**Background**

We run shooting ranges for police forces and clubs, and build and repair our own field equipment. Crews still carry practice targets by hand. We need a remote-controlled tracked vehicle chassis that carries them over grass, gravel and mud.

**Goals**

- Carry 150 kg on top at 5 km/h or more, and turn on the spot with it.
- Climb 25 degrees empty and 12 degrees laden, continuously.
- Work two hours on a charge. Our chargers and spares suit 48 V and 2 kW of drive in total.
- Clear 120 mm between the tracks when laden. Survive driving off an 80 mm kerb empty.
- Hold a 15 mm square target post at each end, with 25 N of wind 1 m above its foot.
- Hold a light marker at any hand-set angle from flat to upright.
- Take 25 mm lashing straps along both sides.
- Stop and hold on a slope if the radio fails or the emergency stop (ISO 13850) is pressed. Restart only after a deliberate reset. A dead vehicle must be towable.

**Constraints**

- 60 a year, at a build cost of about €9,000 each.
- 130 kg without payload, so that four people can lift it clear.
- It is steered by radio through gateways 1,000 mm wide. The transport bay is 1,600 mm long. Nothing but targets may rise above 800 mm, the height of the protective bank.
- Rain, spray, dust and mud, -10 to 40 °C. No wading.
- Depots must be able to mend the body with ordinary welding sets and change a track with hand tools.
- We have a general metal shop with machining, sheet work, welding and painting, and regular suppliers of castings, mouldings, extrusions, rubber, electronics and standard parts.

The designer's answer:

**What the hill and the turn ask**

My weights add up to about 148 kg, so I size for 298 kg laden, or 2,920 N. With rolling resistance at a tenth of the weight, 25 degrees empty asks 745 N and 12 degrees laden 894 N. A ten-tooth sprocket on a 50 mm pitch has a radius of 79.6 mm, so the worse climb needs 36 N m a side.

A 1 kW motor at 3,000 rpm gives 3.2 N m. Through 15:1 at 93% that is 44 N m at 200 rpm, or 6 km/h. A ratio of 20:1 would give more torque but only 4.5 km/h, which is too slow.

Turning on the spot is harder. With 1.02 m of track on the ground and friction of 0.8, the ground resists with 0.8 x 2,920 x 1.02 / 4 = 596 N m. Over the 0.73 m between tracks that is 816 N each, and with rolling resistance 77 N m at the sprocket. The driver's 50 A limit allows 90 N m, so laden turns are short-time work, watched by thermistors in the motors.

**Two drives in a narrow tub**

For a 1,000 mm gateway I want about 50 mm a side to steer in, so the vehicle may be 900 wide. Two 150 mm tracks leave a tub of 560. Coaxial gearmotors are the simple choice, but motor, brake and encoder take 202 mm of the 271 on each side. The remaining 69 mm is too short for a two-stage reducer and its adapter. I lay the motors lengthwise on right-angle hypoid gearboxes with hollow outputs.

The track must not pull on the gearbox. A 25 mm C45 shaft runs in two 6205 bearings in a turned aluminium housing. At peak the sprocket sees 1,130 N of drive and about 540 N of track tension. It overhangs the outer bearing by 42 mm on a span of 33, so that bearing takes 1,670 x 75 / 33 = 3.8 kN, against a static rating of 7.8. The sprocket is laser-cut from 8 mm wear plate and unscrews from its hub.

**A hull that depots can mend**

An aluminium hull in 2.5 mm sheet would save almost 20 kg and bring the mass close to its target. It costs more in metal and welding, and depots would need other equipment and skills to mend it. The cost aim and the repair rule decide for mild steel, 1.5 mm in the body and 1.2 mm in covers, laser-cut, folded and MIG-welded. At 60 a year this needs no press tools. The hull stays too heavy, which I put to the buyer below.

The tub hangs between the tracks, and boxes over the tracks widen it. Their air slots lie 427 mm up, backed by foam. Two gasketed hatches open the top.

The payload must not rest on the deck's thin edge. Three folded channels under the hatches stand on six struts welded to the tub walls. Half the payload at the middle of one gives 735 x 557 / 4 = 102 N m. Closed by the hatch skin, the section has about 1,465 mm3, so the stress is 70 MPa.

Three cross members of 30 x 30 x 2 S355 tube carry the hull on the track frames. Shared evenly, each end takes 487 N, 85 mm outside the wall: 41 N m and 23 MPa at rest. A laden turn's side load adds 0.8 x 730 x 0.162 = 95 N m at the front one, 75 MPa in all against a yield of 355, which leaves room for knocks.

**Keeping the track on and the wheels down**

Rigidly mounted wheels would be cheaper, but a kerb drop would go straight into the hull. Each side has five bell-crank arms between two 3 mm frame plates, each with a level coil spring. The middle springs have 43 N/mm. The end ones have 100, because they also bear the track's pull. The payload turns the arms 4.5 degrees, and a polyurethane buffer inside each spring starts at 6 of the 12 available. An 80 mm flat fall brings about 150 J, of which the springs store about 90, so the buffers have real work. The first two arms and the last are 8 mm thick for the side load of a turn, the others 6.

Each arm carries two 120 mm acetal wheels, which straddle the track's guide horns. They are turned, with 6201 bearings pressed in 0.2 mm tight. Forty kelvin of warming takes about 0.13 of that and water 0.06, which leaves 0.01 before creep. The seat needs a metal sleeve or another fit before release.

A fixed screw adjuster would slacken as the track wears in. Two springs push the idler forward instead, with 3.9 N/mm x 55 mm x 2 = 429 N, and have 20 mm of travel left. Tubes inside them end any recoil after 5 mm, before the track can jump a tooth. Backing off the nuts lets the idler draw back 35 mm for a track change.

**Targets, straps and stops**

The posts stand in 20 mm square tubes, 17 inside, with a clamp knob each. The front tube is welded to the nose skin and again to a channel 25 mm below. The marker sits on a folding arm, where disc springs squeeze two nylon washers with about 950 N. That holds about 3 N m. Eight perforated brackets along the shoulders take the straps.

The battery is a bought 48 V, 30 Ah pack, low and near the middle. Power runs through an 80 A fuse, isolator and contactor to a two-channel driver on a 5 mm aluminium plate, which spreads its heat. The stop button drops a self-holding relay, and only the reset button lifts it. A second relay follows the radio's enable signal. Both lie in series with the contactor coil and the spring-applied brakes. But the second closes by itself when the signal returns, and alone it would let the vehicle start unasked. So a link relay, which stays up only while the receiver hears the transmitter, has its contact in the self-holding relay's coil circuit. The reset button works through a contact that the enable relay opens. After a lost signal the crew must switch the enable off, press reset and enable again, which costs a walk to the vehicle. Each brake's 6 N m becomes about 90 at the sprocket. Latching hand releases, reached through a hatchway, and two tow eyes let a dead vehicle be pulled. A release left latched would rob the next drive of its brake, so a switch on each opens the same coil circuit, and the reset button can lift the relay only once both are unlatched. The switches' wires run in the brake leads. All cables stay on the hull; none crosses a moving joint or hangs on a lid.

**From bare hull to running tracks**

The hull is welded and painted first. Bearing housings go in from outside, and the gearmotors slide onto their shafts from inside. Each track frame is stacked on its outer plate and bolted to the cross members with three M12 bolts. The track is hooked over the loose sprocket and levered over the drawn-back idler. Equipment plate, panel, nose and deck follow, the last three on sealing tape, then the battery through the main hatchway, and last the hatches and side plates. For service, six screws free a side plate. The inner tension nut needs a crowfoot on a long extension, which is awkward, but it is a hand tool.

**Against the brief**

- Payload: met by calculation where it rests across the hatch beams, with 70 MPa in them at rest against 140, the least yield to count on in DC01; jolts above 2 g and a load on the bare skin between them are to be tested.
- Speed: met, 6 km/h at rated load against 5.
- Climbing: torque met, 30 N m empty and 36 laden against 44 rated; grip on wet grass and mud, and motor heat in the closed hull at 40 °C, to be tested.
- Turning laden: torque met at a ground friction of 0.8, 77 N m against 90; stickier ground and motor heating to be tested.
- Supply and drive power: met, 48 V and two 1 kW motors. Question to the buyer: do your chargers suit a lithium pack that ends at 58.6 V?
- Two hours: to be tested. Steady laden driving on the level takes about 0.6 kW, so 1.2 of 1.44 kWh. Climbs, turns and cold take more, so the pack must be sized to the crews' real round.
- Clearance: met, 145 mm empty and 137 laden against 120.
- Kerb: to be tested, once a buffer hardness is chosen that takes the other 60 J in the last 6 degrees.
- Posts: at most about 55 MPa in the front tube against a yield of 235; the thin sheet that holds both tubes is to be tested.
- Marker: to be tested on rough ground.
- Straps: met for width, openings 44 x 13 and 46 x 16 mm; the pull that the 1.2 mm brackets bear is to be worked out.
- Stopping and restart: met by the circuit's logic. The stop button, a lost signal or a latched release drops the self-holding relay, and the vehicle drives again only after a reset with the enable off and then a new enable. The built circuit and its conformity with ISO 13850 are to be tested, and its performance level, at least c by that standard, calculated. With both hand releases unlatched, holding is met by calculation, about 2,260 N of brake against 614 N at 25 degrees empty and 608 at 12 laden, wherever the tracks grip.
- Towing: provided for, to be tested.
- Mass: missed, about 148 kg against 130. This is the price of the steel hull. Question to the buyer: may five people lift it, at 30 kg each instead of 32.5, or will depots equip themselves to weld an aluminium hull? At about 129 kg in all, that one must first be drawn and its weights added up.
- Gateway: met, 898 mm over the screw heads, of 1,000.
- Length: met, 1,444 mm over the tow eyes, of 1,600.
- Height: met, 714 mm with the arm upright, so a marker may stand 86 above it.
- Weather and temperature: to be tested. The hatches have gaskets and the floor drains. Left bare, the screwed laps of deck, nose and switch panel would let rain in, so they are closed with 10 x 1 mm butyl tape, renewed whenever they are opened.
- Repair and track change: met by construction, with plain steel sheet and an idler that draws back by its nuts and frees 52 mm of track, where 45 are needed.
- Cost: not costed, and to be added up against €9,000 before release. Folded steel, bought tracks and the absence of press tools serve it.

**Still to do**

The model that follows has the steel hull, not the aluminium one. All four points hold up its release.

1. Try the stop circuit with the radio cut and with each brake release latched.
2. Settle the mass with the buyer.
3. Hose down the taped laps.
4. Settle the wheels' bearing seats and the buffers, and cost the build.

design.py (build123d, millimetres) builds the pieces and their assembly, and ends with product, the parts list, where each made piece names the folder of its shop programs. Its other words: bodies: what moves as one, the first standing still; joins: how the copies of a body hold; joints: a tree, each at 0 in the pose drawn; stops: copies that meet at the end of a range; couples: gears, screws, belts and cables; rolls: how it runs on the floor; springs: their two ends; cables: drawn only; order: each copy with the way it comes from, and how far; show: about six seconds of the product at work; along: threaded on before the wire is fixed; bends: pressed aside as the other moves; carries: the load of its use; yearly: how many are made in a year; spec: the ratings, loads, sizes and flows of such a product; drives: what moves each axis; tools: tool points with their payload. Part 1 of 3:

FILE: design.py
"""Remote-controlled tracked target chassis. X forward, Y left, Z up."""
import math
from functools import cache

from build123d import *


SIDES = (-1, 1)  # right, left
FORE, LEFT, UP = Vector(1, 0, 0), Vector(0, 1, 0), Vector(0, 0, 1)
ON_FLOOR = (Align.CENTER, Align.CENTER, Align.MIN)

# Hull, to its outer faces
sheet, thin_sheet = 1.5, 1.2
hull_rear, hull_front, hull_half = -700, 700, 442
band_low, band_top, corner_x = 388, 464, 398
ledge_z, deck_half, deck_front = 503.5, 378, 303
nose_z, nose_half = 434, 290
tub_half, floor_z, chin_z, rake = 280, 145, 346, 45
ledge_width, lip, lip_screw_in = 25, 17, 10
band_slot, band_slot_z, band_slot_xs = (168, 14), 427, (-560, -154, 252)
rake_slots = ((60, 113, 198), (145, 113, 140), (230, 113, 198))  # down the rake, off centre, length
rib_xs, rib_depth, rib_knee, rib_hole, rib_notch = (-369, 255), 45, 70, 64, (40, 30)
drain_d, drain_xs, drain_y, rear_rail = 8, (-480, -200, 260, 430), 240, (25, 3)
filter_wide, filter_thick, filter_lap = 26, 10, 10  # foam behind the slots
tow_eye, tow_eye_z = (44, 22, 6), 200  # outside, hole, plate
nose_aerial, grommet_at, grommet_hole = (610, 302), (318, 400), 7  # under the left side box; y and z in the ribs
deck_screw_xs, deck_screw_y = (-577, -467, -345, -150, 6, 149, 273), 366
shoulder_screw_runs, cheek_screw_ends = (10, 80), (14, 12)
flap_width, flap_screw_ys = 24, (-360, -180, 0, 180, 360)
inner_rear, inner_front = hull_rear + sheet, hull_front - sheet
deck_z, tub_floor = ledge_z + sheet, floor_z + sheet
rake_x = inner_front - (chin_z - floor_z) / math.tan(math.radians(rake))
shoulder_slope = (ledge_z - band_top) / (hull_half - deck_half)
nose_angle = math.degrees(math.atan2(ledge_z - nose_z, hull_front - deck_front))

# Hatches and deck fittings
hatch_width, hatch_rise, hatch_rim, hatch_screw_out = 630, 11.5, 18, 10
main_hatch_x, main_hatch_length, rear_hatch_x, rear_hatch_length = -52, 540, -535, 286
hatch_pitch, hatch_screw_end, rim_hole, main_rim_holes, rear_rim_holes = 140, 15, 2.5, 1, 3  # small holes from screw to screw
hatchway_lap, gasket_free, hatch_stop = 5, 4, (7.1, 4)  # clinch standoffs stop the hatch screws
gasket_fitted = hatch_stop[1] - sheet
hatch_z = deck_z + gasket_fitted + hatch_rise
cover_at, cover_size, cover_cut, cover_high = 182, (178, 450), (60, 53), 15
bracket_xs, bracket_length, bracket_y, bracket_z, bracket_lip = (-622, -346, -70, 206), 124, 440, 497, 8
bracket_top_ovals, bracket_face_ovals, bracket_oval_pitch = (22, 6.5), (23, 8), (56, 20)  # half axes
bracket_top_eye, bracket_face_eyes, bracket_eye_pitch = (2.5, 10), (2, 4.5), 13
bracket_hole, bracket_hole_pitch, bracket_top_rows, bracket_face_rows = 4, 54, 35, 17
socket, socket_wall, socket_length, knob_down = 20, 1.5, 146, 46
knob_out, knob_stud, weld_nut_high, cross_screw_down = 18, 20, 6.5, 66
socket_floor, socket_drain = 3, 6
front_socket_x, rear_socket_top = 626, 597
pivot_x, pivot_width, pivot_plate, cheek_high = -143, 40, 5, 112
pivot_back, pivot_back_holes, pivot_hole = (44, 74), (29, 59), 8.3
stiffener_width, stiffener_deep, stiffener_half, nose_stiffener_half, socket_through = 44, 25, 300, 290, 34
stiffener_xs = (pivot_x + pivot_plate / 2, 40, rear_hatch_x)
stiffener_low, strut_size, strut_foot = hatch_z - thin_sheet - stiffener_deep, (40, 16), band_low - 32
deck_arm_length, deck_arm_holes = 155, (115, 155)
friction_washer, pressure_sleeve, cheek_play = 1.6, (8.2, 16, 7), 0.5
disc_spring, disc_fitted, disc_count = (8.2, 16, 0.9), 1, 3  # DIN 2093 A, 1.25 high when free: 950 N, which holds the arm with 3 N m

# Track, 150 x 50 x 59 links
track_y, track_width, track_pitch, track_links = 365, 150, 50, 59
carcass, lug_high, horn_high, horn_gap, horn_width = 12, 20, 20, 28, 10
lug_line, lug_crest, lug_root, lug_bevel = ((-13, 9), (7, 42), (13, 74)), 12, 25, 11  # along and off centre
lug_grooves, lug_groove_pitch, lug_groove = 6, 8, (3, 1)  # between the fine ribs of a crest: count, pitch, width and depth
window = (26, 14)
sprocket_teeth, sprocket_thick, tooth_high = 10, 8, 19
sprocket_windows, sprocket_spoke, sprocket_boss = (60, 128), 12, 24  # inner and outer diameter; a spoke and a boss at each screw
pitch_radius = sprocket_teeth * track_pitch / (2 * math.pi)
sprocket_x, idler_x, axle_z = -605, 569, 210
idler_d = round(2 * pitch_radius - carcass, 1)
wheel_d, wheel_width, idler_width, wheel_y = 120, 20, 24, 37
wheel_sink = 0.5  # into the rubber under the chassis' weight
wheel_z = lug_high + carcass + wheel_d / 2 - wheel_sink
wheel_xs = (503, 245, 9, -203, -516)
wheel_holes, idler_holes = (78, 25), (94, 25)  # circle and drill
roller_d = 90
roller_z = axle_z + (idler_d - roller_d) / 2

# Side plates
skirt_x, skirt_y, skirt_low, skirt_top, skirt_half, skirt_angle, skirt_corner = -14, 444, 50, 246, 613, 60, 45
skirt_slot = (54, 8)
skirt_rows = {205: (51, 161, 260, 347, 434, 522), 94: (45, 123, 212, 300, 388, 476)}
skirt_screw_z, skirt_end_x, end_screws, middle_screws = 151, 464, 25, 70
skirt_screw_xs = [x + s * span / 2 for x, span in ((-skirt_end_x, end_screws), (0, middle_screws), (skirt_end_x, end_screws)) for s in SIDES]

# Track frames and suspension
frame_gap, frame_plate, frame_low, frame_top, frame_rear = 36, 3, 136, 186, -503
frame_half = frame_gap / 2 + frame_plate
frame_nose, roller_crown, stop_lobe, tenon_play = 22, 18, 13, 0.2
frame_windows, frame_window_high = ((458, 56), (250, 56), (28, 96), (-205, 90)), 20  # middle and length; mud falls through them; short beside the second arm, which twists the frame
fork_window, roller_window, upper_window_z = (459, 72, 28), 34, 206  # middle, length and height; diameter
fork_rib_wide, fork_rib_tip, fork_rib_tail = 28, 8, 15  # width at the tension block and at its ends; length behind the second cross member
front_reach, arm_reach, arm_drop, arm_thick, crank_high = 115, 100, 60.5, 6, 55
end_arm_thick = 8  # the first two arms and the last take the side load of a turn; the second has the last one's plate
arm_droop, arm_swing = 3, 12  # degrees down and up from where the unladen chassis rests: 5 and 22 mm at a wheel
arm_ways = (1, 1, 1, 1, -1)  # four arms lead, the last trails
front_lead, crank_lead = -12, 20  # from the pivot to the spring's end, toward the wheel
pivot_xs = (wheel_xs[0] - front_reach, *(x - way * arm_reach for x, way in zip(wheel_xs[1:], arm_ways[1:])))
crank_xs = (pivot_xs[0] + front_lead, *(x + way * crank_lead for x, way in zip(pivot_xs[1:], arm_ways[1:])))
pivot_z = wheel_z + arm_drop
spring_z = pivot_z + crank_high
stop_radius, stop_angle = 42, -45
stop_offset = (stop_radius * math.cos(math.radians(stop_angle)), stop_radius * math.sin(math.radians(stop_angle)))
spring_free, spring_fitted = 75, 70
middle_coil = (5, 32, 7.5)  # wire, outside, active coils; 43 N/mm: 120 N at a wheel pair as drawn, 390 at the stop
end_coil = (6, 34, 6)  # 100 N/mm: the end arms bear the track's pull as well, with 27 N m as drawn and 97 at the stop
seat_d, seat_flange, seat_spigot, seat_plate, seat_plate_high, seat_tenon = 34, 4, (21, 17, 6), 5, 38, 20
seat_xs = tuple(x - way * spring_fitted for x, way in zip(crank_xs, arm_ways))
seat_plate_xs = tuple(x - seat_flange - seat_plate / 2 for x in seat_xs[:4])  # the last has a seat on each face
buffer = (18, 52)  # meets the arm after 6 of its 12 degrees; the payload takes 4.5
boss_d, boss_length, sleeve_d, sleeve_bore, sleeve_play = 24, 33.6, 14, 10.2, 0.1
bush_d, bush_length, bush_flange = 16, 12, (22, 1)  # ISO 3547
wheel_bearing, wheel_hub, wheel_shoulder = (12, 32, 10), (44, 28), 26  # 6201
wheel_press = 0.2  # 40 K of warmth take 0.13 of it, and water 0.06
hub_half = wheel_hub[1] / 2
bearing_spacer = wheel_hub[1] - 2 * wheel_bearing[2]
axle_d, axle_shoulder, axle_seat, axle_end, axle_relief = 18, wheel_y - hub_half, wheel_y + hub_half - 0.5, 66, (7.6, 2.5)
spacer_d, spacer_bore, axle_bore = 20, 13.5, 12.2
cross_xs, cross, cross_wall, cross_block = (348, -122, -359), 30, 2, 12
cross_z, cross_half = tub_floor + cross / 2, track_y - frame_half

# Sprung idler
take_up, recoil, back_off = 20, 5, 30  # the springs take up 30 mm of slack; with the nuts backed off the idler draws back to free 52
draw_back = recoil + back_off
shoe, slide_play, collar, spacer_neck = (22, 20, 4), 0.3, (28, 10.6), 1
rod_y = 39  # a spanner's jaws pass between the tension nut and the frame plate
eye_bolt = (200, 25, 14)  # DIN 444 M12: length, eye, its width
collar_y = rod_y - eye_bolt[2] / 2 - collar[1]
idler_spacer, roller_spacer = round(collar_y - shoe[2] - hub_half, 1), frame_gap / 2 - hub_half
idler_shoulder, roller_shoulder, shoulder_thread = 90, 40, 16  # ISO 7379 12, M10
tension_x, tension_block, rod_hole = 404, (106, 24, 8), 13
tension_coil, tension_free, tension_fitted = (2.8, 24, 17), 145, 90  # 3.9 N/mm: two hold 270 N in the track, and 170 at the end of the take-up
tension_seat = tension_x + tension_block[2]
adjuster_x, stop_tube = tension_seat + tension_fitted, (16, 1.5)

# Final drive, along the shaft from the bearing housing's flange
drive_plate, drive_plate_front, drive_plate_top, drive_plate_hole, drive_gasket = 6, 75, 110, ((-32, 114), 96), 0.5
pilot_d, drive_circle = 70, 85  # side face of a size 050 gearbox
housing_y = tub_half + drive_gasket
housing_flange, flange_circle, housing_d, housing_length, housing_lip = (128, 8), 114, 64, 62, (44, 2)
housing_nose, housing_recess = (100, 9), 3  # the nose passes the wall and the drive plate, and carries the gearbox in an H7 recess
drive_bearing, bearing_zs = (25, 52, 15), (2, 35)  # 6205
circlip_groove, seal = (55, 2.15), (32, 52, 7)  # DIN 472 52, DIN 3760
circlip_z = bearing_zs[1] + drive_bearing[2]
shaft_d, shaft_collar, shaft_from, shaft_to = 25, 31, -80, 97.5
shaft_tap = (18, 24)  # M8 thread, drilled depth
key, keyway_depth, hub_keyway = (8, 7), 4, 15.8  # DIN 6885
keyways = ((-48, 50), (80, 28))  # middle, length
hub_z, hub_d, hub_length, hub_flange, hub_circle = 64, 44, 34, (88, 10), 70
sprocket_z = track_y - housing_y - sprocket_thick / 2
hub_face = sprocket_z - hub_z  # the sprocket's seat
end_washer = (36, 4)
gear_ratio, gearbox_half, input_rise, input_face = 15, 46, 30, 90
gearbox_y = housing_y - housing_nose[1] - gearbox_half
motor_square, motor_circle, motor_length, motor_shaft, motor_tail = 80, 90, 150, 19, 12
brake_length, brake_circle, brake_lever, encoder_length, encoder_circle = 36, 66, 100, 16, 46
motor_plugs = {"power": (54, 0, 50 - motor_length), "hall": (54, 0, 18 - motor_length)}
brake_plug, encoder_plug = (48, 0, -24), (28, 0, -8)
brake_switch = (29, 18, -14), (17, 14, 14)  # on the hand release: place, size

# Electrics
post_d, post_high, post_hole, post_tap = 14, 34, 7.5, (14, 18, 19.5)  # M6 thread, drilled depth, point
post_top = tub_floor + post_high
tray_x, tray_size, tray_thick, tray_window = -365, (450, 320), 5, (96, 140)
tray_posts = ((-578, 80), (-152, 148))  # the rear pair leaves room to slide the gearboxes off their shafts
tray_z = post_top + tray_thick
driver_at, driver_size, driver_holes = (-235, 0), (130, 190, 50), (110, 178)
fuse_at, fuse_holes = (-245, -128), 96
control_fuse_at, charge_fuse_at, blade_fuse_holes = (-510, -85), (-155, 70), 52
contactor_at, contactor_holes = (-420, -85), 56
resistor_at, resistor_holes = (-420, -138), 40
diode_at, diode_holes = (-420, -33), 54
dump_at, dump_holes = (-240, 122), 122
converter_at, converter_holes = (-352, 98), 84
clip_places, clip_reach, clip_bore = ((-500, -150), (-400, 150), (-310, 150)), 15, 7
box_at, box_size, box_wall, box_lid, box_boss, box_holes, lid_holes = (-490, 70), (121, 171, 80), 3, 10, 8, (134, 152), (107, 157)
boss_z, gland_z, gland_pitch, gland_hole = tray_z + box_wall + box_boss, tray_z + 58, 22, 12.2
receiver_at, receiver_holes = (box_at[0], box_at[1] + 59), 54
board_at, board_size, board_holes = (box_at[0], box_at[1] - 14), (88, 108, 1.6), (78, 98)
board_plugs = {**{name: (28, gland_pitch * k) for k, name in enumerate(("right brake", "contactor", "driver", "supply", "left brake"), -2)}, "panel": (-28, 0), "receiver": (-14, 42)}
gland_ys = {**{name: board_at[1] + y for name, (x, y) in board_plugs.items() if name != "receiver"}, "rear aerial": receiver_at[1] - gland_pitch, "nose aerial": receiver_at[1]}
battery_x, battery_size, pad_free, pad_fitted = 58, (240, 340, 105), 8, 5.4
battery_plugs = {"plus": (-95, -45, 14), "minus": (-95, 22, 14), "charge": (-95, 70, 12)}
battery_z = tub_floor + thin_sheet + pad_fitted
battery_tray_deep, battery_tray_window = 24, (210, 180)
strap_ys, strap_size, strap_posts = (-110, 110), (25, 2), 288
panel_z, panel_size, panel_window, panel_screws = 398, (290, 92), (250, 68), (272, 74)
isolator_y, reset_y, aerial_y, stop_y, charge_y, panel_hole = -100, -50, 0, 50, 100, 22.3  # the stop button lies clear of the rear socket
panel_key, aerial_hole = (3.2, 13), 10.4  # IEC 60947-5-1 keyway: width, reach
panel_depth, isolator_studs, aerial_depth = 45, 28, 12  # terminals behind the panel's face
unit_foot, plug_high = 3, 12

# ISO screws and nuts by thread
CLEAR = {3: 3.4, 4: 4.5, 5: 5.5, 6: 6.6, 8: 9, 10: 10.5, 12: 12.5}
CAP_HEAD = {3: 5.5, 4: 7, 5: 8.5, 6: 10, 8: 13}
BUTTON_HEAD = {5: (9.5, 2.75), 6: (10.5, 3.3), 8: (14, 4.4)}
HEXAGON = {6: (10, 4, 5.2), 8: (13, 5.3, 6.8), 10: (16, 6.4, 8.4), 12: (18, 7.5, 10.8)}  # flats, head, nut
WASHER = {8: (8.4, 16, 1.6), 10: (10.5, 20, 2), 12: (13, 24, 2.5)}
CLINCH = {5: (6.4, 8.7, 2), 6: (8.7, 11, 4)}  # hole, body, height


# ---------------------------------------------------------------- construction geometry
def at(point, axis=UP, across=None):
    """A place whose z lies along axis."""
    axis = Vector(axis)
    return Plane(point, x_dir=across or (LEFT if abs(axis.X) > 0.5 else FORE - axis * FORE.dot(axis)), z_dir=axis).location


def on_side(point, side):
    return Vector(point.X, side * point.Y, point.Z)


def grid(size):
    return [(i * size[0] / 2, j * size[1] / 2) for i in SIDES for j in SIDES]


def ring(diameter, count, start=45):
    return [(diameter / 2 * math.cos(a := math.radians(start + 360 * k / count)), diameter / 2 * math.sin(a)) for k in range(count)]


def meet(*planes):
    """The corner that three planes share."""
    a, b, c = (p.z_dir for p in planes)
    da, db, dc = (p.z_dir.dot(p.origin) for p in planes)
    return (b.cross(c) * da + c.cross(a) * db + a.cross(b) * dc) / a.dot(b.cross(c))


def trimmed(corners, point, way):
    """What is left of an outline on one side of a line."""
    kept = []
    for p, q in zip(corners, corners[1:] + corners[:1]):
        here, there = (p - point).dot(way), (q - point).dot(way)
        kept += [p] * (here >= 0) + ([p + (q - p) * (here / (here - there))] if here * there < 0 else [])
    return kept


def flange(a, b, way, width, inset=0, taper=(0, 0)):
    """The outline of an edge flange from a to b."""
    a, b = Vector(a), Vector(b)
    along = (b - a).normalized()
    out = (Vector(way) - along * Vector(way).dot(along)).normalized() * width
    a, b = a + along * inset, b - along * inset
    return [a, b, b + out - along * taper[1], a + out + along * taper[0]]


def folded(facets, thick, metal):
    """Sheet metal through flat facets, on the side "metal" of the first. Each further facet starts with the edge
    that it shares with an earlier one, and is bent there with an inner radius of one thickness."""
    facets = [[Vector(p) for p in corners] for corners in facets]
    normal = Face(Wire.make_polygon(facets[0])).normal_at()
    normals, outlines, bends = [normal * math.copysign(1, normal.dot(Vector(metal)))], [facets[0]], []
    for corners in facets[1:]:
        a, b = corners[:2]
        k = next(k for k, n in enumerate(normals) if all(abs((p - facets[k][0]).dot(n)) < 1e-4 for p in (a, b)))
        along = (b - a).normalized()
        old, new = (sum(f, Vector()) / len(f) - a for f in (facets[k], corners))
        old, new = (along * old.dot(along) - old).normalized(), (new - along * new.dot(along)).normalized()
        angle, closing = old.get_angle(new), new.dot(normals[k]) > 0
        radius = 2 * thick if closing else thick
        setback = radius * math.tan(math.radians(angle / 2))
        start, end = a - old * setback, b - old * setback
        hinge = Axis(start + normals[k] * (radius if closing else -radius), old.cross(new))
        section = Face(Wire.make_polygon([start, end, end + normals[k] * thick, start + normals[k] * thick]))
        bends.append(Solid.revolve(section, angle, hinge))
        outlines[k] = trimmed(outlines[k], start, -old)
        outlines.append(trimmed(corners, a + new * setback, new))
        normals.append(normals[k].rotate(Axis((0, 0, 0), hinge.direction), angle))
    flats = [Solid.extrude(Face(Wire.make_polygon(o)), n * thick) for o, n in zip(outlines, normals)]
    return flats[0].fuse(*flats[1:], *bends).clean()


def pan(corners, depth, way=-UP, rim=0):
    """The facets of a pan: its floor, a wall on each edge, and a rim on each wall."""
    corners = [Vector(p) for p in corners]
    walls = [flange(a, b, way, depth, 3.5) for a, b in zip(corners, corners[1:] + corners[:1])]
    return [corners, *walls, *(flange(w[3], w[2], w[0] + w[1], rim) for w in walls if rim)]


def oblong(length, width):
    return [(-length / 2, -width / 2), (length / 2, -width / 2), (length / 2, width / 2), (-length / 2, width / 2)]


def pierce(places, diameter, depth=4):
    """Holes through sheet, square to each place."""
    with Locations(*places):
        Cylinder(diameter / 2, 2 * depth, mode=Mode.SUBTRACT)


def turned(profile):
    """A body of revolution about z through (diameter, z) corners."""
    with BuildPart() as part:
        with BuildSketch(Plane.XZ):
            Polygon(*[(d / 2, z) for d, z in profile], align=None)
        revolve(axis=Axis.Z)
    return part.part.solid()


def sleeve(bore, outer, length, edge=0.3, start=0):
    """A plain ring with its edges broken."""
    end = start + length
    return turned([(bore, start + edge), (bore + 2 * edge, start), (outer - 2 * edge, start), (outer, start + edge),
                   (outer, end - edge), (outer - 2 * edge, end), (bore + 2 * edge, end), (bore, end - edge)])


# The hull's facets on the left side, and the screws in them
NOSE = Plane((deck_front, 0, ledge_z), x_dir=FORE.rotate(Axis.Y, nose_angle), z_dir=UP.rotate(Axis.Y, nose_angle))
UNDER_NOSE = NOSE.offset(-thin_sheet)
SHOULDER = Plane((0, hull_half, band_top), x_dir=FORE, z_dir=(0, shoulder_slope, 1))
CHEEK_WAY = Vector(inner_front - corner_x, nose_half - hull_half, 0).normalized()
CHEEK = Plane((corner_x, hull_half, band_low + sheet), x_dir=-CHEEK_WAY, z_dir=UP.cross(CHEEK_WAY))
RAKE = Plane((inner_front, 0, chin_z), x_dir=LEFT, z_dir=FORE.rotate(Axis.Y, 90 - rake))
nose_root = meet(UNDER_NOSE, SHOULDER, Plane.YZ.offset(deck_front + 1))
nose_peak = meet(UNDER_NOSE, SHOULDER, CHEEK)
nose_tip = meet(UNDER_NOSE, CHEEK, Plane.YZ.offset(inner_front))
shoulder_lip = flange(nose_root, nose_peak, SHOULDER.y_dir, lip, 3, (0, lip))
cheek_lip = flange(nose_peak, nose_tip, -UP, lip, 3)


def lip_screws(outline, plane, distances, side):
    a, b, _, d = outline
    return [at(on_side(a + (b - a).normalized() * s + (d - a).normalized() * lip_screw_in, side), on_side(plane.z_dir, side)) for s in distances]


def shoulder_screws(side):
    return lip_screws(shoulder_lip, SHOULDER, shoulder_screw_runs, side)


def cheek_screws(side):
    length = (cheek_lip[1] - cheek_lip[0]).length
    return lip_screws(cheek_lip, CHEEK, (cheek_screw_ends[0], length / 2, length - cheek_screw_ends[1]), side)


def ledge_screws(side):
    return [Pos(x, side * deck_screw_y, ledge_z) for x in deck_screw_xs]


def hatch_holes(length, between=0):
    """The screws round a hatch's rim, or so many places from each screw to the next."""
    def row(span):
        count = round(span / hatch_pitch) * (between + 1)
        return [(span - 2 * hatch_screw_end) * (k / count - 0.5) for k in range(count + 1) if not between or k % (between + 1)]
    return ([(x, s * (hatch_width / 2 + hatch_screw_out)) for s in SIDES for x in row(length)]
            + [(s * (length / 2 + hatch_screw_out), y) for s in SIDES for y in row(hatch_width)])


flap_screws = [NOSE.location * Pos(flap_width / 2 + 1, y) for y in flap_screw_ys]
main_hatch_screws = [Pos(main_hatch_x + x, y, deck_z) for x, y in hatch_holes(main_hatch_length)]
rear_hatch_screws = [Pos(rear_hatch_x + x, y, deck_z) for x, y in hatch_holes(rear_hatch_length)]
transom_screws = [p for p in rear_hatch_screws if p.position.X < hull_rear + ledge_width - 5]  # these reach the rear plate's ledge
deck_nuts = [p for p in main_hatch_screws + rear_hatch_screws if p.position.X > hull_rear + ledge_width - 5]
socket_run, socket_lean = (front_socket_x - deck_front) / NOSE.x_dir.X, math.tan(math.radians(nose_angle))
socket_hole = (socket + 1, socket + 0.4)
PANEL = at((hull_rear, 0, panel_z), -FORE, -LEFT)
panel_places = [PANEL * Pos(p) for p in grid(panel_screws)]


# ---------------------------------------------------------------- hull
def make_belly():
    half = tub_half - sheet
    floor = [(inner_rear, -half, floor_z), (rake_x, -half, floor_z), (rake_x, half, floor_z), (inner_rear, half, floor_z)]
    chin = [(inner_front, -half, chin_z), (inner_front, half, chin_z)]
    with BuildPart() as part:
        add(folded([floor, [floor[1], floor[2], chin[1], chin[0]], flange(*chin, UP, ledge_width)], sheet, UP))
        with BuildSketch(RAKE):
            for down, off, length in rake_slots:
                with Locations((-off, -down), (off, -down)):
                    SlotOverall(length, band_slot[1])
        extrude(amount=-sheet, mode=Mode.SUBTRACT)
        pierce([Pos(x, s * drain_y, floor_z) for x in drain_xs for s in SIDES], drain_d)  # what comes in by the slots drains from each bay
    return part.part


def make_tub_side():
    """The left wall of the tub, folded out into the floor of the side box."""
    wall = [(x, tub_half, z) for x, z in ((inner_rear, floor_z), (rake_x, floor_z), (inner_front, chin_z), (inner_front, band_low), (inner_rear, band_low))]
    shelf = [(x, y, band_low) for x, y in ((inner_rear, tub_half), (inner_front, tub_half), (inner_front, nose_half), (corner_x, hull_half), (inner_rear, hull_half))]
    with BuildPart() as part:
        add(folded([wall, shelf], sheet, -LEFT))
        with BuildSketch(Plane.XZ.offset(-tub_half)):
            with Locations(*[(x, tub_floor) for x in cross_xs]):
                Rectangle(cross + 0.4, 2 * cross + 0.4)
            with Locations((sprocket_x, axle_z)):
                Circle(housing_nose[0] / 2 + 0.5)
                with Locations(*ring(flange_circle, 6, 0)):
                    Circle(CLEAR[6] / 2)
        extrude(amount=sheet, mode=Mode.SUBTRACT)
    return part.part


def make_left_tub_side():
    with BuildPart() as part:
        add(make_tub_side())
        pierce([Pos(*nose_aerial, band_low)], aerial_hole)
    return part.part


def make_right_tub_side():
    return mirror(make_tub_side(), Plane.XZ)


def make_left_side_shell():
    """The left band and shoulder, with the ledge that the deck is screwed to."""
    band = [(x, hull_half, z) for x, z in ((inner_rear, band_low + sheet), (corner_x, band_low + sheet), (corner_x, band_top), (inner_rear, band_top))]
    clear = UNDER_NOSE.offset(-0.3)
    crest, tail = meet(clear, SHOULDER, Plane.XY.offset(ledge_z)), Vector(inner_rear, deck_half, ledge_z)
    square = SHOULDER.y_dir * -3  # the edges leave both bends square
    shoulder = [band[3], band[2], Vector(band[2]) + square, meet(clear, SHOULDER, CHEEK), crest - square, crest, tail]
    with BuildPart() as part:
        add(folded([band, shoulder, flange(tail, crest, -LEFT, ledge_width)], sheet, -LEFT))
        with BuildSketch(Plane.XZ.offset(-hull_half)):
            with Locations(*[(x, band_slot_z) for x in band_slot_xs]):
                SlotOverall(*band_slot)
        extrude(amount=sheet, mode=Mode.SUBTRACT)
        pierce(ledge_screws(1) + shoulder_screws(1), CLINCH[5][0])
    return part.part


def make_right_side_shell():
    return mirror(make_left_side_shell(), Plane.XZ)


def make_cheek():
    start = -sheet * abs(CHEEK_WAY.Y / CHEEK_WAY.X)
    peak, tip = (CHEEK.to_local_coords(p - UP * 2) for p in (nose_peak, nose_tip))
    with BuildPart() as part:
        with BuildSketch():
            Polygon((start, 0), (start, band_top - CHEEK.origin.Z - 2), (peak.X, peak.Y), (tip.X, tip.Y), (tip.X, 0), align=None)
        extrude(amount=-sheet)
        pierce([CHEEK.location.inverse() * p for p in cheek_screws(1)], CLINCH[5][0])
    return part.part


def make_rear_plate():
    half = [(tub_half, floor_z), (tub_half, band_low), (hull_half, band_low), (hull_half, band_top), (deck_half, ledge_z)]
    outline = [(hull_rear, y, z) for y, z in half] + [(hull_rear, -y, z) for y, z in half[::-1]]
    with BuildPart() as part:
        add(folded([outline, flange(outline[4], outline[5], FORE, ledge_width, ledge_width + 1)], sheet, FORE))
        with BuildSketch(Plane(PANEL)):
            RectangleRounded(*panel_window, 8)
        extrude(amount=-sheet, mode=Mode.SUBTRACT)
        pierce(panel_places + transom_screws, CLINCH[5][0])
    return part.part


def make_rib():  # carries the deck and ties the side boxes to the tub
    low, wall, under = band_low + sheet, hull_half - sheet, ledge_z - sheet
    drop = sheet * math.hypot(1, shoulder_slope)
    shoulder = lambda y: (y, band_top + (hull_half - y) * shoulder_slope - drop)
    top = deck_half - ledge_width - 1
    half = [(tub_half - rib_knee, ledge_z - rib_depth), (tub_half + 2, low), (wall, low), (wall, band_top - 5), shoulder(wall - 3), shoulder(deck_half + 3), (deck_half - 4, under), (top, under), (top, ledge_z)]
    outline = [(0, y, z) for y, z in half] + [(0, -y, z) for y, z in half[::-1]]
    with BuildPart() as part:
        add(folded([outline, flange((0, -top, ledge_z), (0, top, ledge_z), FORE, ledge_width - 1)], sheet, FORE))
        pierce([at((0, s * (tub_half + rib_knee), (low + under) / 2 - 4), FORE) for s in SIDES], rib_hole)
        pierce([at((0, *grommet_at), FORE)], grommet_hole)
        with BuildSketch(Plane.YZ):  # clear of the band's slots
            with Locations(*[(s * wall, band_slot_z) for s in SIDES]):
                RectangleRounded(2 * rib_notch[0], rib_notch[1], 6)
        extrude(amount=sheet, mode=Mode.SUBTRACT)
    return part.part


def make_cross_member():  # hollow section EN 10219 S355J2H
    with BuildPart() as part:
        with BuildSketch():
            RectangleRounded(cross, cross, 2 * cross_wall)
            RectangleRounded(cross - 2 * cross_wall, cross - 2 * cross_wall, cross_wall, mode=Mode.SUBTRACT)
        extrude(amount=cross_half - cross_block, both=True)
    return part.part


def make_end_block():  # tapped M12
    with BuildPart() as part:
        Box(cross, cross, cross_block, align=ON_FLOOR)
        Hole(12 / 2)
    return part.part


def make_drive_plate():  # welded to the belly, the rear plate and the fold of the tub side; its origin is the shaft
    rear, low, top = inner_rear - sprocket_x, tub_floor - axle_z, band_low - 2 - axle_z
    with BuildPart() as part:
        with BuildSketch() as outline:
            Polygon((rear, low), (drive_plate_front, low), (drive_plate_front, -low), (rear + drive_plate_top, top), (rear, top), align=None)
            fillet(outline.vertices(), 6)
            Circle(housing_nose[0] / 2 + 0.2, mode=Mode.SUBTRACT)
            with Locations(*ring(flange_circle, 6, 0)):  # tapped M6
                Circle(6 / 2, mode=Mode.SUBTRACT)
            with Locations(drive_plate_hole[0]):
                Circle(drive_plate_hole[1] / 2, mode=Mode.SUBTRACT)
        extrude(amount=drive_plate / 2, both=True)
    return part.part


def make_tow_eye():  # welded to the rear plate, in line with a drive plate; its origin is its root
    outer, hole, thick = tow_eye
    with BuildPart() as part:
        with BuildSketch():
            Rectangle(outer / 2, outer, align=(Align.MAX, Align.CENTER))
            with Locations((-outer / 2, 0)):
                Circle(outer / 2)
                Circle(hole / 2, mode=Mode.SUBTRACT)
        extrude(amount=thick / 2, both=True)
    return part.part


def make_filter(span):  # open-cell foam: lets air through a row of slots, and keeps spray and mud out
    with BuildPart() as part:
        Box(span + 2 * filter_lap, filter_wide, filter_thick, align=ON_FLOOR)
    return part.part


def make_band_filter():
    return make_filter(band_slot[0])


def make_rake_filter():
    return make_filter(max(2 * off + length for _, off, length in rake_slots))


def make_rear_rail():  # backs the foot of the rear socket
    with BuildPart() as part:
        Box(rear_rail[0], 2 * (hull_half - sheet), rear_rail[1], align=(Align.MIN, Align.CENTER, Align.MIN))
    return part.part


def make_post():  # tapped M6
    tapped, drilled, point = (post_high - depth for depth in post_tap)
    with BuildPart() as part:
        add(turned([(0, 0), (post_d, 0), (post_d, post_high - 0.5), (post_d - 1, post_high), (6, post_high), (6, tapped), (5, tapped), (5, drilled), (0, point)]))
    return part.part


def make_deck():
    plate = [(x, y, ledge_z) for x, y in ((hull_rear, -deck_half), (deck_front, -deck_half), (deck_front, deck_half), (hull_rear, deck_half))]
    with BuildPart() as part:
        add(folded([plate, flange(plate[1], plate[2], NOSE.x_dir, flap_width, 6)], sheet, UP))
        with BuildSketch(Plane.XY.offset(ledge_z)):  # hatchways
            for x, length in ((main_hatch_x, main_hatch_length), (rear_hatch_x, rear_hatch_length)):
                with Locations((x, 0)):
                    RectangleRounded(length - 2 * hatchway_lap, hatch_width - 2 * hatchway_lap, 10)
        extrude(amount=sheet, mode=Mode.SUBTRACT)
        pierce(ledge_screws(-1) + ledge_screws(1) + flap_screws + transom_screws, CLEAR[5])
        pierce(deck_nuts, hatch_stop[0])
    return part.part


def octagon(size, cut):
    (a, b), (c, d) = (size[0] / 2, size[1] / 2), cut
    return [(a, d - b), (a, b - d), (a - c, b), (c - a, b), (-a, b - d), (-a, d - b), (c - a, -b), (a - c, -b)]


def make_nose_skin():  # closed under the cover, whose open corners let rain through
    left = [nose_root, nose_peak, nose_tip]
    top = left + [on_side(p, -1) for p in left[::-1]]
    face = [(nose_half - 2, nose_tip.Z), (nose_half - 2, band_low), (tub_half, band_low), (tub_half, chin_z + 1)]
    face = [(inner_front, -face[0][0], nose_tip.Z)] + [(inner_front, y, z) for y, z in face] + [(inner_front, -y, z) for y, z in face[:0:-1]]
    lips = [[on_side(p, s) for p in outline] for s in SIDES for outline in (shoulder_lip, cheek_lip)]
    with BuildPart() as part:
        add(folded([top, face, *lips], thin_sheet, UP))
        with BuildSketch(NOSE):
            with Locations((socket_run + socket_lean * thin_sheet / 2, 0)):
                Rectangle(*socket_hole)
        extrude(amount=-thin_sheet, mode=Mode.SUBTRACT)
        pierce([p for s in SIDES for p in shoulder_screws(s) + cheek_screws(s)], CLEAR[5])
        pierce(flap_screws, CLINCH[5][0])
    return part.part


def make_nose_cover():
    with BuildPart() as part:
        add(folded(pan(octagon(cover_size, cover_cut), cover_high), thin_sheet, -UP))
    return part.part


def make_hatch(length, rim_holes):
    with BuildPart() as part:
        add(folded(pan(oblong(length, hatch_width), hatch_rise - thin_sheet, rim=hatch_rim), thin_sheet, -UP))
        pierce([Pos(x, y, -hatch_rise) for x, y in hatch_holes(length)], CLEAR[5])
        pierce([Pos(x, y, -hatch_rise) for x, y in hatch_holes(length, rim_holes)], rim_hole)
    return part.part


def make_main_hatch():
    return make_hatch(main_hatch_length, main_rim_holes)


def make_rear_hatch():
    return make_hatch(rear_hatch_length, rear_rim_holes)


def make_hatch_gasket(length):  # keeps rain off the electrics
    with BuildPart() as part:
        with BuildSketch():
            Polygon(*octagon((length + 2 * hatch_rim, hatch_width + 2 * hatch_rim), (hatch_rim + 2, hatch_rim + 2)), align=None)
            RectangleRounded(length - 8, hatch_width - 8, 14, mode=Mode.SUBTRACT)
            with Locations(*hatch_holes(length)):
                Circle(hatch_stop[0] / 2 + 0.2, mode=Mode.SUBTRACT)
        extrude(amount=gasket_free)
    return part.part


def make_main_gasket():
    return make_hatch_gasket(main_hatch_length)


def make_rear_gasket():
    return make_hatch_gasket(rear_hatch_length)


def channel(half, ear=()):
    """The facets of a channel that closes against the sheet above it. ear: the (y, z) corners by which its sides reach further."""
    web = [(x, y, -stiffener_deep) for x, y in oblong(stiffener_width, 2 * half)]
    end = [(half, -stiffener_deep), *(ear or [(half, 0)])]
    side = [(-half, -stiffener_deep), *end, *[(-y, z) for y, z in end[:0:-1]]]
    return [web, *([(s * stiffener_width / 2, y, z) for y, z in side] for s in SIDES)]


def make_hatch_stiffener():  # carries the payload and the deck arm to the struts
    wall = hatch_width / 2 - thin_sheet
    with BuildPart() as part:
        add(folded(channel(stiffener_half, [(stiffener_half, -10), (wall, -7.5), (wall, -2), (wall - 2, 0)]), thin_sheet, UP))
    return part.part


def make_hatch_strut():  # laps the tub's wall and takes a stiffener's load past the deck; set to the hatch before it is welded
    web = [(x, y, 0) for x, y in oblong(strut_size[0], stiffener_low - strut_foot)]
    with BuildPart() as part:
        add(folded([web, flange(web[1], web[2], UP, strut_size[1]), flange(web[3], web[0], UP, strut_size[1])], thin_sheet, UP))
    return part.part


def make_nose_stiffener():  # holds the front socket a second time
    with BuildPart() as part:
        add(folded(channel(nose_stiffener_half), thin_sheet, UP))
        with BuildSketch(Plane.XY.offset(-stiffener_deep)):
            with Locations((socket_lean * (stiffener_deep - thin_sheet) / 2, 0)):
                Rectangle(*socket_hole)
        extrude(amount=thin_sheet, mode=Mode.SUBTRACT)
    return part.part


def make_edge_bracket():
    """Its origin is the middle of the outer top edge; y runs inboard."""
    half, t = bracket_length / 2, thin_sheet
    high = bracket_z - band_top - (hull_half - bracket_y + t) * shoulder_slope
    deep = bracket_y - hull_half + (bracket_z - t - band_top) / shoulder_slope
    top = [(-half, 0, 0), (half, 0, 0), (half, deep, 0), (-half, deep, 0)]
    face = [(3 - half, 0, 0), (half - 3, 0, 0), (half - 3, 0, -4), (half, 0, -4), (half, 0, -high), (-half, 0, -high), (-half, 0, -4), (3 - half, 0, -4)]
    lips = [flange((s * half, 4, 0), (s * half, deep - 12, 0), -UP, bracket_lip) for s in SIDES]
    lips += [flange((s * half, 0, -bracket_lip - 1), (s * half, 0, 5 - high), LEFT, bracket_lip) for s in SIDES]
    with BuildPart() as part:
        add(folded([top, face, *lips], t, -UP))
        with BuildSketch():
            with Locations((0, deep / 2 + 1)):
                with GridLocations(*bracket_oval_pitch, 2, 2):
                    Ellipse(*bracket_top_ovals)
                Ellipse(*bracket_top_eye)
                with GridLocations(bracket_hole_pitch, bracket_top_rows, 3, 2):
                    Circle(bracket_hole / 2)
        extrude(amount=-t, mode=Mode.SUBTRACT)
        with BuildSketch(Plane.XZ):
            with Locations((0, -high / 2 - 1)):
                with GridLocations(*bracket_oval_pitch, 2, 1):
                    Ellipse(*bracket_face_ovals)
                with GridLocations(0, bracket_eye_pitch, 1, 2):
                    Ellipse(*bracket_face_eyes)
                with GridLocations(2 * bracket_hole_pitch, bracket_face_rows, 2, 2):
                    Circle(bracket_hole / 2)
        extrude(amount=-t, mode=Mode.SUBTRACT)
    return part.part


def make_socket(through=0):
    """Takes a 15 mm square post. Its origin is the middle of its foot, which it may pass."""
    with BuildPart() as part:
        with BuildSketch(Plane.XY.offset(socket_length)):
            RectangleRounded(socket, socket, 2 * socket_wall)
            RectangleRounded(socket - 2 * socket_wall, socket - 2 * socket_wall, socket_wall, mode=Mode.SUBTRACT)
        extrude(amount=-socket_length - through)
        pierce([at((0, -socket / 2, socket_length - knob_down), LEFT)], CLEAR[8])
    return part.part


def make_front_socket():  # its cross screw pins a drilled post, or carries a short one
    with BuildPart() as part:
        add(make_socket(socket_through))
        pierce([at((0, 0, socket_length - cross_screw_down), FORE)], CLEAR[6], socket)
    return part.part


def make_rear_socket():
    return make_socket()


def make_socket_floor():  # the post stands on it, and rain drains through it
    with BuildPart() as part:
        with BuildSketch():
            RectangleRounded(socket, socket, 2 * socket_wall)
            Circle(socket_drain / 2, mode=Mode.SUBTRACT)
        extrude(amount=-socket_floor)
    return part.part


def make_pivot_back():
    with BuildPart() as part:
        with BuildSketch():
            RectangleRounded(*pivot_back, 2)
            with Locations(*grid(pivot_back_holes)):
                Circle(CLEAR[5] / 2, mode=Mode.SUBTRACT)
        extrude(amount=pivot_plate)
    return part.part


def make_round_cheek(hole):
    """Its origin is the pivot."""
    half = pivot_width / 2
    with BuildPart() as part:
        with BuildSketch():
            with Locations((0, -half)):
                Rectangle(pivot_width, cheek_high - half, align=(Align.CENTER, Align.MIN))
            with Locations((0, cheek_high - pivot_width)):
                Circle(half)
            Circle(hole / 2, mode=Mode.SUBTRACT)
        extrude(amount=pivot_plate / 2, both=True)
    return part.part


def make_pivot_cheek():
    return make_round_cheek(pivot_hole)


def make_sleeve_cheek():  # the pressure sleeve slides in its hole
    return make_round_cheek(pressure_sleeve[1] + 0.4)


def make_pressure_sleeve():  # takes the disc springs' force past the stiff cheek to the friction washers
    with BuildPart() as part:
        add(sleeve(*pressure_sleeve))
    return part.part


def make_deck_arm():
    with BuildPart() as part:
        with BuildSketch():
            with Locations((-deck_arm_length / 2, 0)):
                SlotCenterToCenter(deck_arm_length, pivot_width - 1)
            with Locations((0, 0), *[(-x, 0) for x in deck_arm_holes]):
                Circle(pivot_hole / 2, mode=Mode.SUBTRACT)
        extrude(amount=pivot_plate / 2, both=True)
    return part.part


def make_side_plate():
    run = (skirt_top - skirt_low) / math.tan(math.radians(skirt_angle))
    with BuildPart() as part:
        with BuildSketch() as outline:
            Polygon((run - skirt_half, skirt_low), (skirt_half - run, skirt_low), (skirt_half, skirt_top), (-skirt_half, skirt_top), align=None)
            fillet(outline.vertices(), skirt_corner)
            for way in SIDES:
                with Locations(*[(way * x, z) for z, xs in skirt_rows.items() for x in xs]):
                    RectangleRounded(*skirt_slot, 2.5, rotation=way * 45, mode=Mode.SUBTRACT)
            with Locations(*[(x, skirt_screw_z) for x in skirt_screw_xs]):
                Circle(CLEAR[6] / 2, mode=Mode.SUBTRACT)
        extrude(amount=sheet / 2, both=True)
    return part.part


# ---------------------------------------------------------------- track frames
def make_frame_plate():
    """Drawn in side view, at the chassis' x and z. The outer one is welded up with its fittings; the inner one, with its rib, is bolted on last."""
    def tab(x, foot, crown, top):
        return [(x + foot, frame_top), (x + crown, top), (x - crown, top), (x - foot, frame_top)]
    slot = (shoe[0] + take_up + draw_back + 2, shoe[1] + slide_play)
    slot_x = idler_x + (take_up - draw_back) / 2
    nose, high = slot_x + slot[0] / 2 + 6, axle_z + frame_nose
    seats = [tab(x, 18, 10, spring_z + seat_plate_high / 2) for x in seat_plate_xs]
    stops = [(x + way * stop_offset[0], pivot_z + stop_offset[1]) for x, way in zip(pivot_xs, arm_ways)]
    outline = [(frame_rear, frame_low + 22), (frame_rear + 30, frame_low), (wheel_xs[0] - 25, frame_low), (nose, axle_z - frame_nose), (nose, high),
               (tension_x - 10, high), (tension_x - 20, frame_top), *seats[0], *seats[1], *tab(skirt_x, 30, roller_crown, roller_z), *seats[2], *seats[3], (frame_rear, frame_top)]
    with BuildPart() as part:
        with BuildSketch() as plate:
            Polygon(*outline, align=None)
            fillet(plate.vertices().group_by(Axis.X)[-1], 10)
            with Locations((skirt_x, roller_z)):
                Circle(roller_crown)
                Circle(axle_bore / 2, mode=Mode.SUBTRACT)
            with Locations(*stops):
                Circle(stop_lobe)
                Rectangle(2 * stop_lobe, -stop_offset[1], align=(Align.CENTER, Align.MIN))
            with Locations(*stops, *[(x, pivot_z) for x in pivot_xs]):
                Circle(CLEAR[10] / 2, mode=Mode.SUBTRACT)
            with Locations(*[(x, cross_z) for x in cross_xs]):
                Circle(spacer_bore / 2, mode=Mode.SUBTRACT)
            for x, length in frame_windows:
                with Locations((x, (frame_low + frame_top) / 2)):
                    SlotOverall(length, frame_window_high, mode=Mode.SUBTRACT)
            with Locations((fork_window[0], upper_window_z)):
                SlotOverall(*fork_window[1:], mode=Mode.SUBTRACT)
            with Locations((skirt_x, upper_window_z)):
                Circle(roller_window / 2, mode=Mode.SUBTRACT)
            with Locations((slot_x, axle_z)):
                RectangleRounded(*slot, 3, mode=Mode.SUBTRACT)
            with Locations(*[(x, spring_z) for x in seat_plate_xs]):
                Rectangle(seat_plate + tenon_play, seat_tenon + tenon_play, mode=Mode.SUBTRACT)
            with Locations((tension_x + tension_block[2] / 2, axle_z)):
                Rectangle(tension_block[2] + tenon_play, tension_block[1] + tenon_play, mode=Mode.SUBTRACT)
        extrude(amount=frame_plate / 2, both=True)
    return part.part


def make_fork_rib():
    """Stitch-welded along the inner frame plate; takes the side loads of idler and second arm to the cross members. Drawn at the chassis' x; y runs inboard."""
    rear, front = cross_xs[1] - fork_rib_tail, idler_x + take_up
    with BuildPart() as part:
        with BuildSketch():
            Polygon((rear, 0), (front, 0), (front, fork_rib_tip), (tension_x, fork_rib_wide), (rear, fork_rib_tip), align=None)
        extrude(amount=frame_plate / 2, both=True)
    return part.part


def make_frame_spacer():
    with BuildPart() as part:
        add(sleeve(spacer_bore, spacer_d, frame_gap, start=-frame_gap / 2))
    return part.part


def make_seat_plate():  # tenoned into both frame plates
    with BuildPart() as part:
        with BuildSketch() as outline:
            Rectangle(2 * frame_half + 2, seat_tenon)
            chamfer(outline.vertices(), 1)
            Rectangle(frame_gap, seat_plate_high)
        extrude(amount=seat_plate / 2, both=True)
    return part.part


def make_spring_seat():  # its cone finds the spring as the arm is swung up
    root, tip, length = seat_spigot
    with BuildPart() as part:
        add(turned([(0, -seat_flange), (seat_d, -seat_flange), (seat_d, 0), (root, 0), (root, 1), (tip, length), (0, length)]))
    return part.part


def make_buffer():  # lies inside a spring, and cushions the end of its stroke
    with BuildPart() as part:
        Cylinder(buffer[0] / 2, buffer[1], align=ON_FLOOR)
    return part.part


def make_skirt_bracket(span):
    """Reaches over the wheels to the side plate. Its origin is its root; y runs outboard."""
    half, reach, drop = span / 2 + 11, skirt_y - track_y - frame_half, frame_top - skirt_screw_z
    top = [(-half, 0, 0), (half, 0, 0), (half, reach, 0), (-half, reach, 0)]
    with BuildPart() as part:
        add(folded([top, flange(top[2], top[3], -UP, drop + 12)], frame_plate, -UP))
        pierce([at((s * span / 2, reach, -drop), LEFT) for s in SIDES], CLINCH[6][0])
    return part.part


def make_end_bracket():
    return make_skirt_bracket(end_screws)


def make_middle_bracket():
    return make_skirt_bracket(middle_screws)


def make_bell_crank(reach, lead, thick, tip_drop=4):
    """A bell crank about its origin, with the curved slot that stops it both ways."""
    pad, top = lead + seat_flange, crank_high + 8
    with BuildPart() as part:
        with BuildSketch() as outline:
            Polygon((pad, top), (pad, 31), (-19, 12), (-19, -14), (12, -52), (reach - 2, -arm_drop - 19), (reach + 30, -arm_drop - tip_drop),
                    (47, 3), (pad + 17, 28), (pad + 8, top), align=None)
            fillet([v for v in outline.vertices() if v.Y < top - 1], 10)
            Circle(boss_d / 2 + 0.1, mode=Mode.SUBTRACT)
            with Locations((reach, -arm_drop)):
                Circle(axle_d / 2 + 0.1, mode=Mode.SUBTRACT)
            play = math.degrees(slide_play / 2 / stop_radius)
            with BuildLine(mode=Mode.PRIVATE) as way:
                CenterArc((0, 0), stop_radius, stop_angle + arm_droop - play, 2 * play - arm_droop - arm_swing)
            SlotArc(way.edge(), sleeve_d - sleeve_play + slide_play, mode=Mode.SUBTRACT)
        extrude(amount=thick / 2, both=True)
    return part.part


def make_arm_plate():
    return make_bell_crank(arm_reach, crank_lead, arm_thick)


def make_front_arm_plate():
    return make_bell_crank(front_reach, front_lead, end_arm_thick, tip_drop=0)


def make_rear_arm_plate():
    return make_bell_crank(arm_reach, crank_lead, end_arm_thick)


def make_arm_boss():
    with BuildPart() as part:
        add(sleeve(bush_d, boss_d, boss_length, 0.5, -boss_length / 2))
    return part.part


def make_pivot_sleeve():  # clamped between the frame plates: one is an arm's pivot, another its stop
    with BuildPart() as part:
        add(sleeve(sleeve_bore, sleeve_d - sleeve_play, frame_gap, start=-frame_gap / 2))
    return part.part


def make_wheel_axle():  # M10 at both ends
    seat, (neck, width) = wheel_bearing[0] - 0.02, axle_relief
    half = [(axle_d, axle_shoulder), (seat, axle_shoulder), (seat, axle_seat - 0.5), (seat - 1, axle_seat), (neck, axle_seat),
            (neck, axle_seat + width), (10, axle_seat + width), (10, axle_end - 1), (8, axle_end), (0, axle_end)]
    with BuildPart() as part:
        add(turned([(d, -z) for d, z in half[::-1]] + half))
    return part.part


def make_wheel(diameter, width, holes=None):
    """A disc for two 6201 bearings, which are pressed in from each side against a shoulder and shut it in between them."""
    seat, step, rim = wheel_bearing[1] - wheel_press, bearing_spacer / 2, width / 2
    half = [(wheel_shoulder, step), (seat, step), (seat, hub_half - 0.5), (seat + 1, hub_half), (wheel_hub[0], hub_half),
            (wheel_hub[0] + 2 * (hub_half - rim), rim), (diameter - 4, rim), (diameter, rim - 2)]
    with BuildPart() as part:
        add(turned([(d, -z) for d, z in half] + half[::-1]))
        if holes:
            with PolarLocations(holes[0] / 2, 6):
                Hole(holes[1] / 2)
    return part.part


def make_road_wheel():
    return make_wheel(wheel_d, wheel_width, wheel_holes)


def make_idler():
    return make_wheel(idler_d, idler_width, idler_holes)


def make_carrier_roller():
    return make_wheel(roller_d, idler_width)


def make_spacer(length, outer=axle_d):
    """A ring on a 12 mm axle."""
    with BuildPart() as part:
        add(sleeve(axle_bore, outer, length))
    return part.part


def make_bearing_spacer():
    return make_spacer(bearing_spacer)

def make_idler_spacer():
    """It stands on its flange, which guides the idler on the frame plate's inner face; its neck bears on a bearing's inner ring."""
    edge, step = 0.3, idler_spacer - spacer_neck
    with BuildPart() as part:
        add(turned([(axle_bore, edge), (axle_bore + 2 * edge, 0), (collar[0] - 2 * edge, 0), (collar[0], edge), (collar[0], step - edge), (collar[0] - 2 * edge, step), (axle_d, step),
                    (axle_d, idler_spacer - edge), (axle_d - 2 * edge, idler_spacer), (axle_bore + 2 * edge, idler_spacer), (axle_bore, idler_spacer - edge)]))
    return part.part


def make_roller_spacer():
    return make_spacer(roller_spacer)


def make_idler_collar():  # guides the idler on the frame plate's outer face
    return make_spacer(collar[1], collar[0])


def make_idler_shoe():  # slides in the frame plate's slot
    with BuildPart() as part:
        with BuildSketch():
            RectangleRounded(*shoe[:2], 2)
            Circle(axle_bore / 2, mode=Mode.SUBTRACT)
        extrude(amount=shoe[2])
    return part.part


def make_tension_block():  # passes through both frame plates; seats the tension springs and guides their screws
    length, high, thick = tension_block
    with BuildPart() as part:
        with BuildSketch() as outline:
            Rectangle(length, high)
            chamfer(outline.vertices(), 1)
            Rectangle(frame_gap, high + 4)
            with GridLocations(2 * rod_y, 0, 2, 1):
                Circle(rod_hole / 2, mode=Mode.SUBTRACT)
        extrude(amount=thick)
    return part.part


def make_stop_tube():  # guides a tension spring, and ends its recoil before the track can jump a tooth
    outer, wall = stop_tube
    return make_ring(outer - 2 * wall, outer, tension_fitted - recoil)


def make_coil(coil, length):
    wire, outer, _ = coil
    return make_ring(outer - 2 * wire, outer, length)


def make_spring():
    return make_coil(middle_coil, spring_fitted)


def make_end_spring():
    return make_coil(end_coil, spring_fitted)


def make_tension_spring():
    return make_coil(tension_coil, tension_fitted)


# ---------------------------------------------------------------- track
TRACK_WHEELS = [(Vector(sprocket_x, 0, axle_z), pitch_radius), (Vector(idler_x, 0, axle_z), pitch_radius),
                *((Vector(x, 0, wheel_z), (wheel_d + carcass) / 2 - wheel_sink) for x in (wheel_xs[0], wheel_xs[-1]))]


@cache
def track_line(out=0):
    """The track's way round its four corner wheels, so far outside its cords."""
    pairs = list(zip(TRACK_WHEELS, TRACK_WHEELS[1:] + TRACK_WHEELS[:1]))
    normals = [(b - a).normalized().rotate(Axis.Y, -math.degrees(math.acos((ra - rb) / (b - a).length))) for (a, ra), (b, rb) in pairs]
    edges = []
    for ((a, ra), (b, rb)), n, after in zip(pairs, normals, normals[1:] + normals[:1]):
        edges.append(Edge.make_line(a + n * (ra + out), b + n * (rb + out)))
        edges.append(Edge.make_three_point_arc(*(b + v * (rb + out) for v in (n, (n + after).normalized(), after))))
    return edges


def on_track(link):
    """The place of a link on the cords: x along the track, z outward."""
    edges = track_line()
    run = link % track_links * sum(e.length for e in edges) / track_links
    for edge in edges:
        if run <= edge.length:
            along = edge % (run / edge.length)
            return Plane(edge @ (run / edge.length), x_dir=along, z_dir=along.cross(LEFT)).location
        run -= edge.length


def tooth_section(x, y, crest, root, high):
    """The section of a lug, or of a guide horn if high is negative. It reaches down to the cords."""
    top = math.copysign(carcass / 2, high) + high
    foot = crest + (root - crest) * top / high
    return Face(Wire.make_polygon([(x - foot / 2, y, 0), (x - crest / 2, y, top), (x + crest / 2, y, top), (x + foot / 2, y, 0)]))


def make_lug():
    with BuildPart() as part:
        for a, b in zip(lug_line, lug_line[1:]):
            add(Solid.extrude(tooth_section(*a, lug_crest, lug_root, lug_high), Vector(b) - Vector(a)))
        split(bisect_by=Plane((0, lug_line[-1][1], carcass / 2 + 1), z_dir=(0, -lug_high, -lug_bevel)))
        with BuildSketch(Plane.YZ):
            with Locations(*[(lug_line[0][1] + lug_groove_pitch * (k + 0.8), carcass / 2 + lug_high) for k in range(lug_grooves)]):
                Polygon((-lug_groove[0] / 2, 0), (0, -lug_groove[1]), (lug_groove[0] / 2, 0), align=None)
        extrude(amount=track_pitch, both=True, mode=Mode.SUBTRACT)
    return part.part.solid()


def make_track():
    lug = make_lug()
    lugs = {1: lug, -1: lug.mirror(Plane.XZ)}
    horns = [Solid.extrude(tooth_section(0, s * horn_gap / 2, 10, 22, -horn_high), LEFT * (s * horn_width)) for s in SIDES]
    band = Face(Wire(track_line(carcass / 2)), [Wire(track_line(-carcass / 2))])
    with BuildPart() as part:
        add(Solid.extrude(band, LEFT * track_width).moved(Pos(0, -track_width / 2)))
        with Locations(*[on_track(link) for link in range(track_links)]):
            Box(*window, carcass + 6, mode=Mode.SUBTRACT)
        add([on_track(link + s / 4) * lugs[s] for link in range(track_links) for s in SIDES]
            + [on_track(link + 0.5) * horn for link in range(track_links) for horn in horns])
        split(bisect_by=Plane.XY)  # the lugs at the corners are pressed flat on the ground
    return part.part


# ---------------------------------------------------------------- final drive
flange_holes = ring(flange_circle, 6, 30)


def make_bearing_housing():
    (flange_d, flange_thick), seat, (groove_d, groove_width) = housing_flange, drive_bearing[1], circlip_groove
    nose, face = housing_nose[0] - 0.1, -housing_nose[1]
    with BuildPart() as part:
        add(turned([(housing_lip[0], face + housing_recess), (pilot_d, face + housing_recess), (pilot_d, face + 0.5), (pilot_d + 1, face), (nose - 2, face), (nose, face + 1),
                    (nose, 0), (flange_d - 1, 0), (flange_d, 0.5), (flange_d, flange_thick - 0.5), (flange_d - 1, flange_thick), (housing_d, flange_thick), (housing_d, housing_length - 1),
                    (housing_d - 2, housing_length), (seat + 2, housing_length), (seat, housing_length - 1), (seat, circlip_z + groove_width),
                    (groove_d, circlip_z + groove_width), (groove_d, circlip_z), (seat, circlip_z), (seat, housing_lip[1]), housing_lip]))
        with Locations(*ring(drive_circle, 4)):
            Hole(CLEAR[8] / 2)
        with Locations(*flange_holes):
            Hole(CLEAR[6] / 2)
    return part.part


def make_housing_gasket():
    with BuildPart() as part:
        with BuildSketch():
            Circle(housing_flange[0] / 2)
            Circle(housing_nose[0] / 2 + 0.5, mode=Mode.SUBTRACT)
            with Locations(*flange_holes):
                Circle(CLEAR[6] / 2, mode=Mode.SUBTRACT)
        extrude(amount=drive_gasket)
    return part.part


def make_drive_shaft():
    collar_from, collar_to = bearing_zs[0] + drive_bearing[2], bearing_zs[1]
    slip, journal = shaft_d - 0.03, shaft_d + 0.01  # in the gearbox and the hub; k5 for the 6205 bearings
    with BuildPart() as part:
        add(turned([(0, shaft_from), (slip - 2, shaft_from), (slip, shaft_from + 1), (slip, -1), (journal, 0), (journal, collar_from), (shaft_collar, collar_from),
                    (shaft_collar, collar_to), (journal, collar_to), (journal, circlip_z), (slip, circlip_z + 1), (slip, shaft_to - 1), (slip - 2, shaft_to), (8, shaft_to),
                    (8, shaft_to - shaft_tap[0]), (6.8, shaft_to - shaft_tap[0]), (6.8, shaft_to - shaft_tap[1]), (0, shaft_to - shaft_tap[1] - 2)]))
        with BuildSketch(Plane.YZ.offset(shaft_d / 2 - keyway_depth)):
            for middle, length in keyways:
                with Locations((0, middle)):
                    SlotOverall(length, key[0], rotation=90)
        extrude(amount=key[1], mode=Mode.SUBTRACT)
    return part.part


def make_seal_ring():
    with BuildPart() as part:
        add(sleeve(shaft_d + 0.05, seal[0], hub_z - circlip_z, 0.5))
    return part.part


def cut_keyway(length, start=0, reach=hub_keyway, width=key[0]):
    with Locations((0, 0, start)):
        Box(reach, width, length, align=(Align.MIN, Align.CENTER, Align.MIN), mode=Mode.SUBTRACT)


def make_sprocket_hub():
    flange_d, flange_thick = hub_flange
    back = hub_face - flange_thick
    with BuildPart() as part:
        add(turned([(shaft_d + 1, 0), (hub_d - 1, 0), (hub_d, 0.5), (hub_d, back), (flange_d - 1, back), (flange_d, back + 0.5), (flange_d, hub_face - 0.5), (flange_d - 1, hub_face),
                    (hub_d, hub_face), (hub_d, hub_length - 1), (hub_d - 2, hub_length), (shaft_d + 1, hub_length), (shaft_d, hub_length - 0.5), (shaft_d, 0.5)]))
        cut_keyway(hub_length)
        with Locations(*ring(hub_circle, 4)):
            Hole(8 / 2)
    return part.part


def make_sprocket():
    """Its teeth drive the iron cores between the track's windows."""
    root, tip = idler_d / 2, idler_d / 2 + tooth_high
    inner, outer = sprocket_windows
    with BuildPart() as part:
        with BuildSketch() as outline:
            Circle(root)
            with PolarLocations(0, sprocket_teeth):
                Polygon((root - 4, -12.5), (pitch_radius, -9.5), (tip, -3.5), (tip, 3.5), (pitch_radius, 9.5), (root - 4, 12.5), align=None)
            fillet(outline.vertices(), 3)
            Circle(hub_d / 2 + 0.15, mode=Mode.SUBTRACT)
            with Locations(*ring(hub_circle, 4)):
                Circle(CLEAR[8] / 2, mode=Mode.SUBTRACT)
        extrude(amount=sprocket_thick)
        with BuildSketch() as windows:
            Circle(outer / 2)
            Circle(inner / 2, mode=Mode.SUBTRACT)
            with PolarLocations(hub_circle / 2, 4, 45):
                Circle(sprocket_boss / 2, mode=Mode.SUBTRACT)
                Rectangle(outer / 2, sprocket_spoke, mode=Mode.SUBTRACT)
            fillet(windows.vertices(), 4)
        extrude(amount=sprocket_thick, mode=Mode.SUBTRACT)
    return part.part


def make_end_washer():
    with BuildPart() as part:
        Cylinder(end_washer[0] / 2, end_washer[1], align=ON_FLOOR)
        Hole(CLEAR[8] / 2)
    return part.part


# ---------------------------------------------------------------- electrics' sheet metal
def pair(middle, span, along=FORE):
    return [(middle[0] + s * span / 2 * along.X, middle[1] + s * span / 2 * along.Y) for s in SIDES]


def around(middle, size):
    return [(middle[0] + x, middle[1] + y) for x, y in grid(size)]


tray_post_places = [(x, s * y) for x, y in tray_posts for s in SIDES]
strap_post_places = [p for y in strap_ys for p in pair((battery_x, y), strap_posts)]
m4_places = [*around(driver_at, driver_holes), *pair(fuse_at, fuse_holes), *pair(contactor_at, contactor_holes, LEFT), *pair(converter_at, converter_holes, LEFT),
             *pair(dump_at, dump_holes), *around(box_at, box_holes), *clip_places]
m3_places = [*pair(resistor_at, resistor_holes), *pair(diode_at, diode_holes), *pair(control_fuse_at, blade_fuse_holes), *pair(charge_fuse_at, blade_fuse_holes, LEFT)]
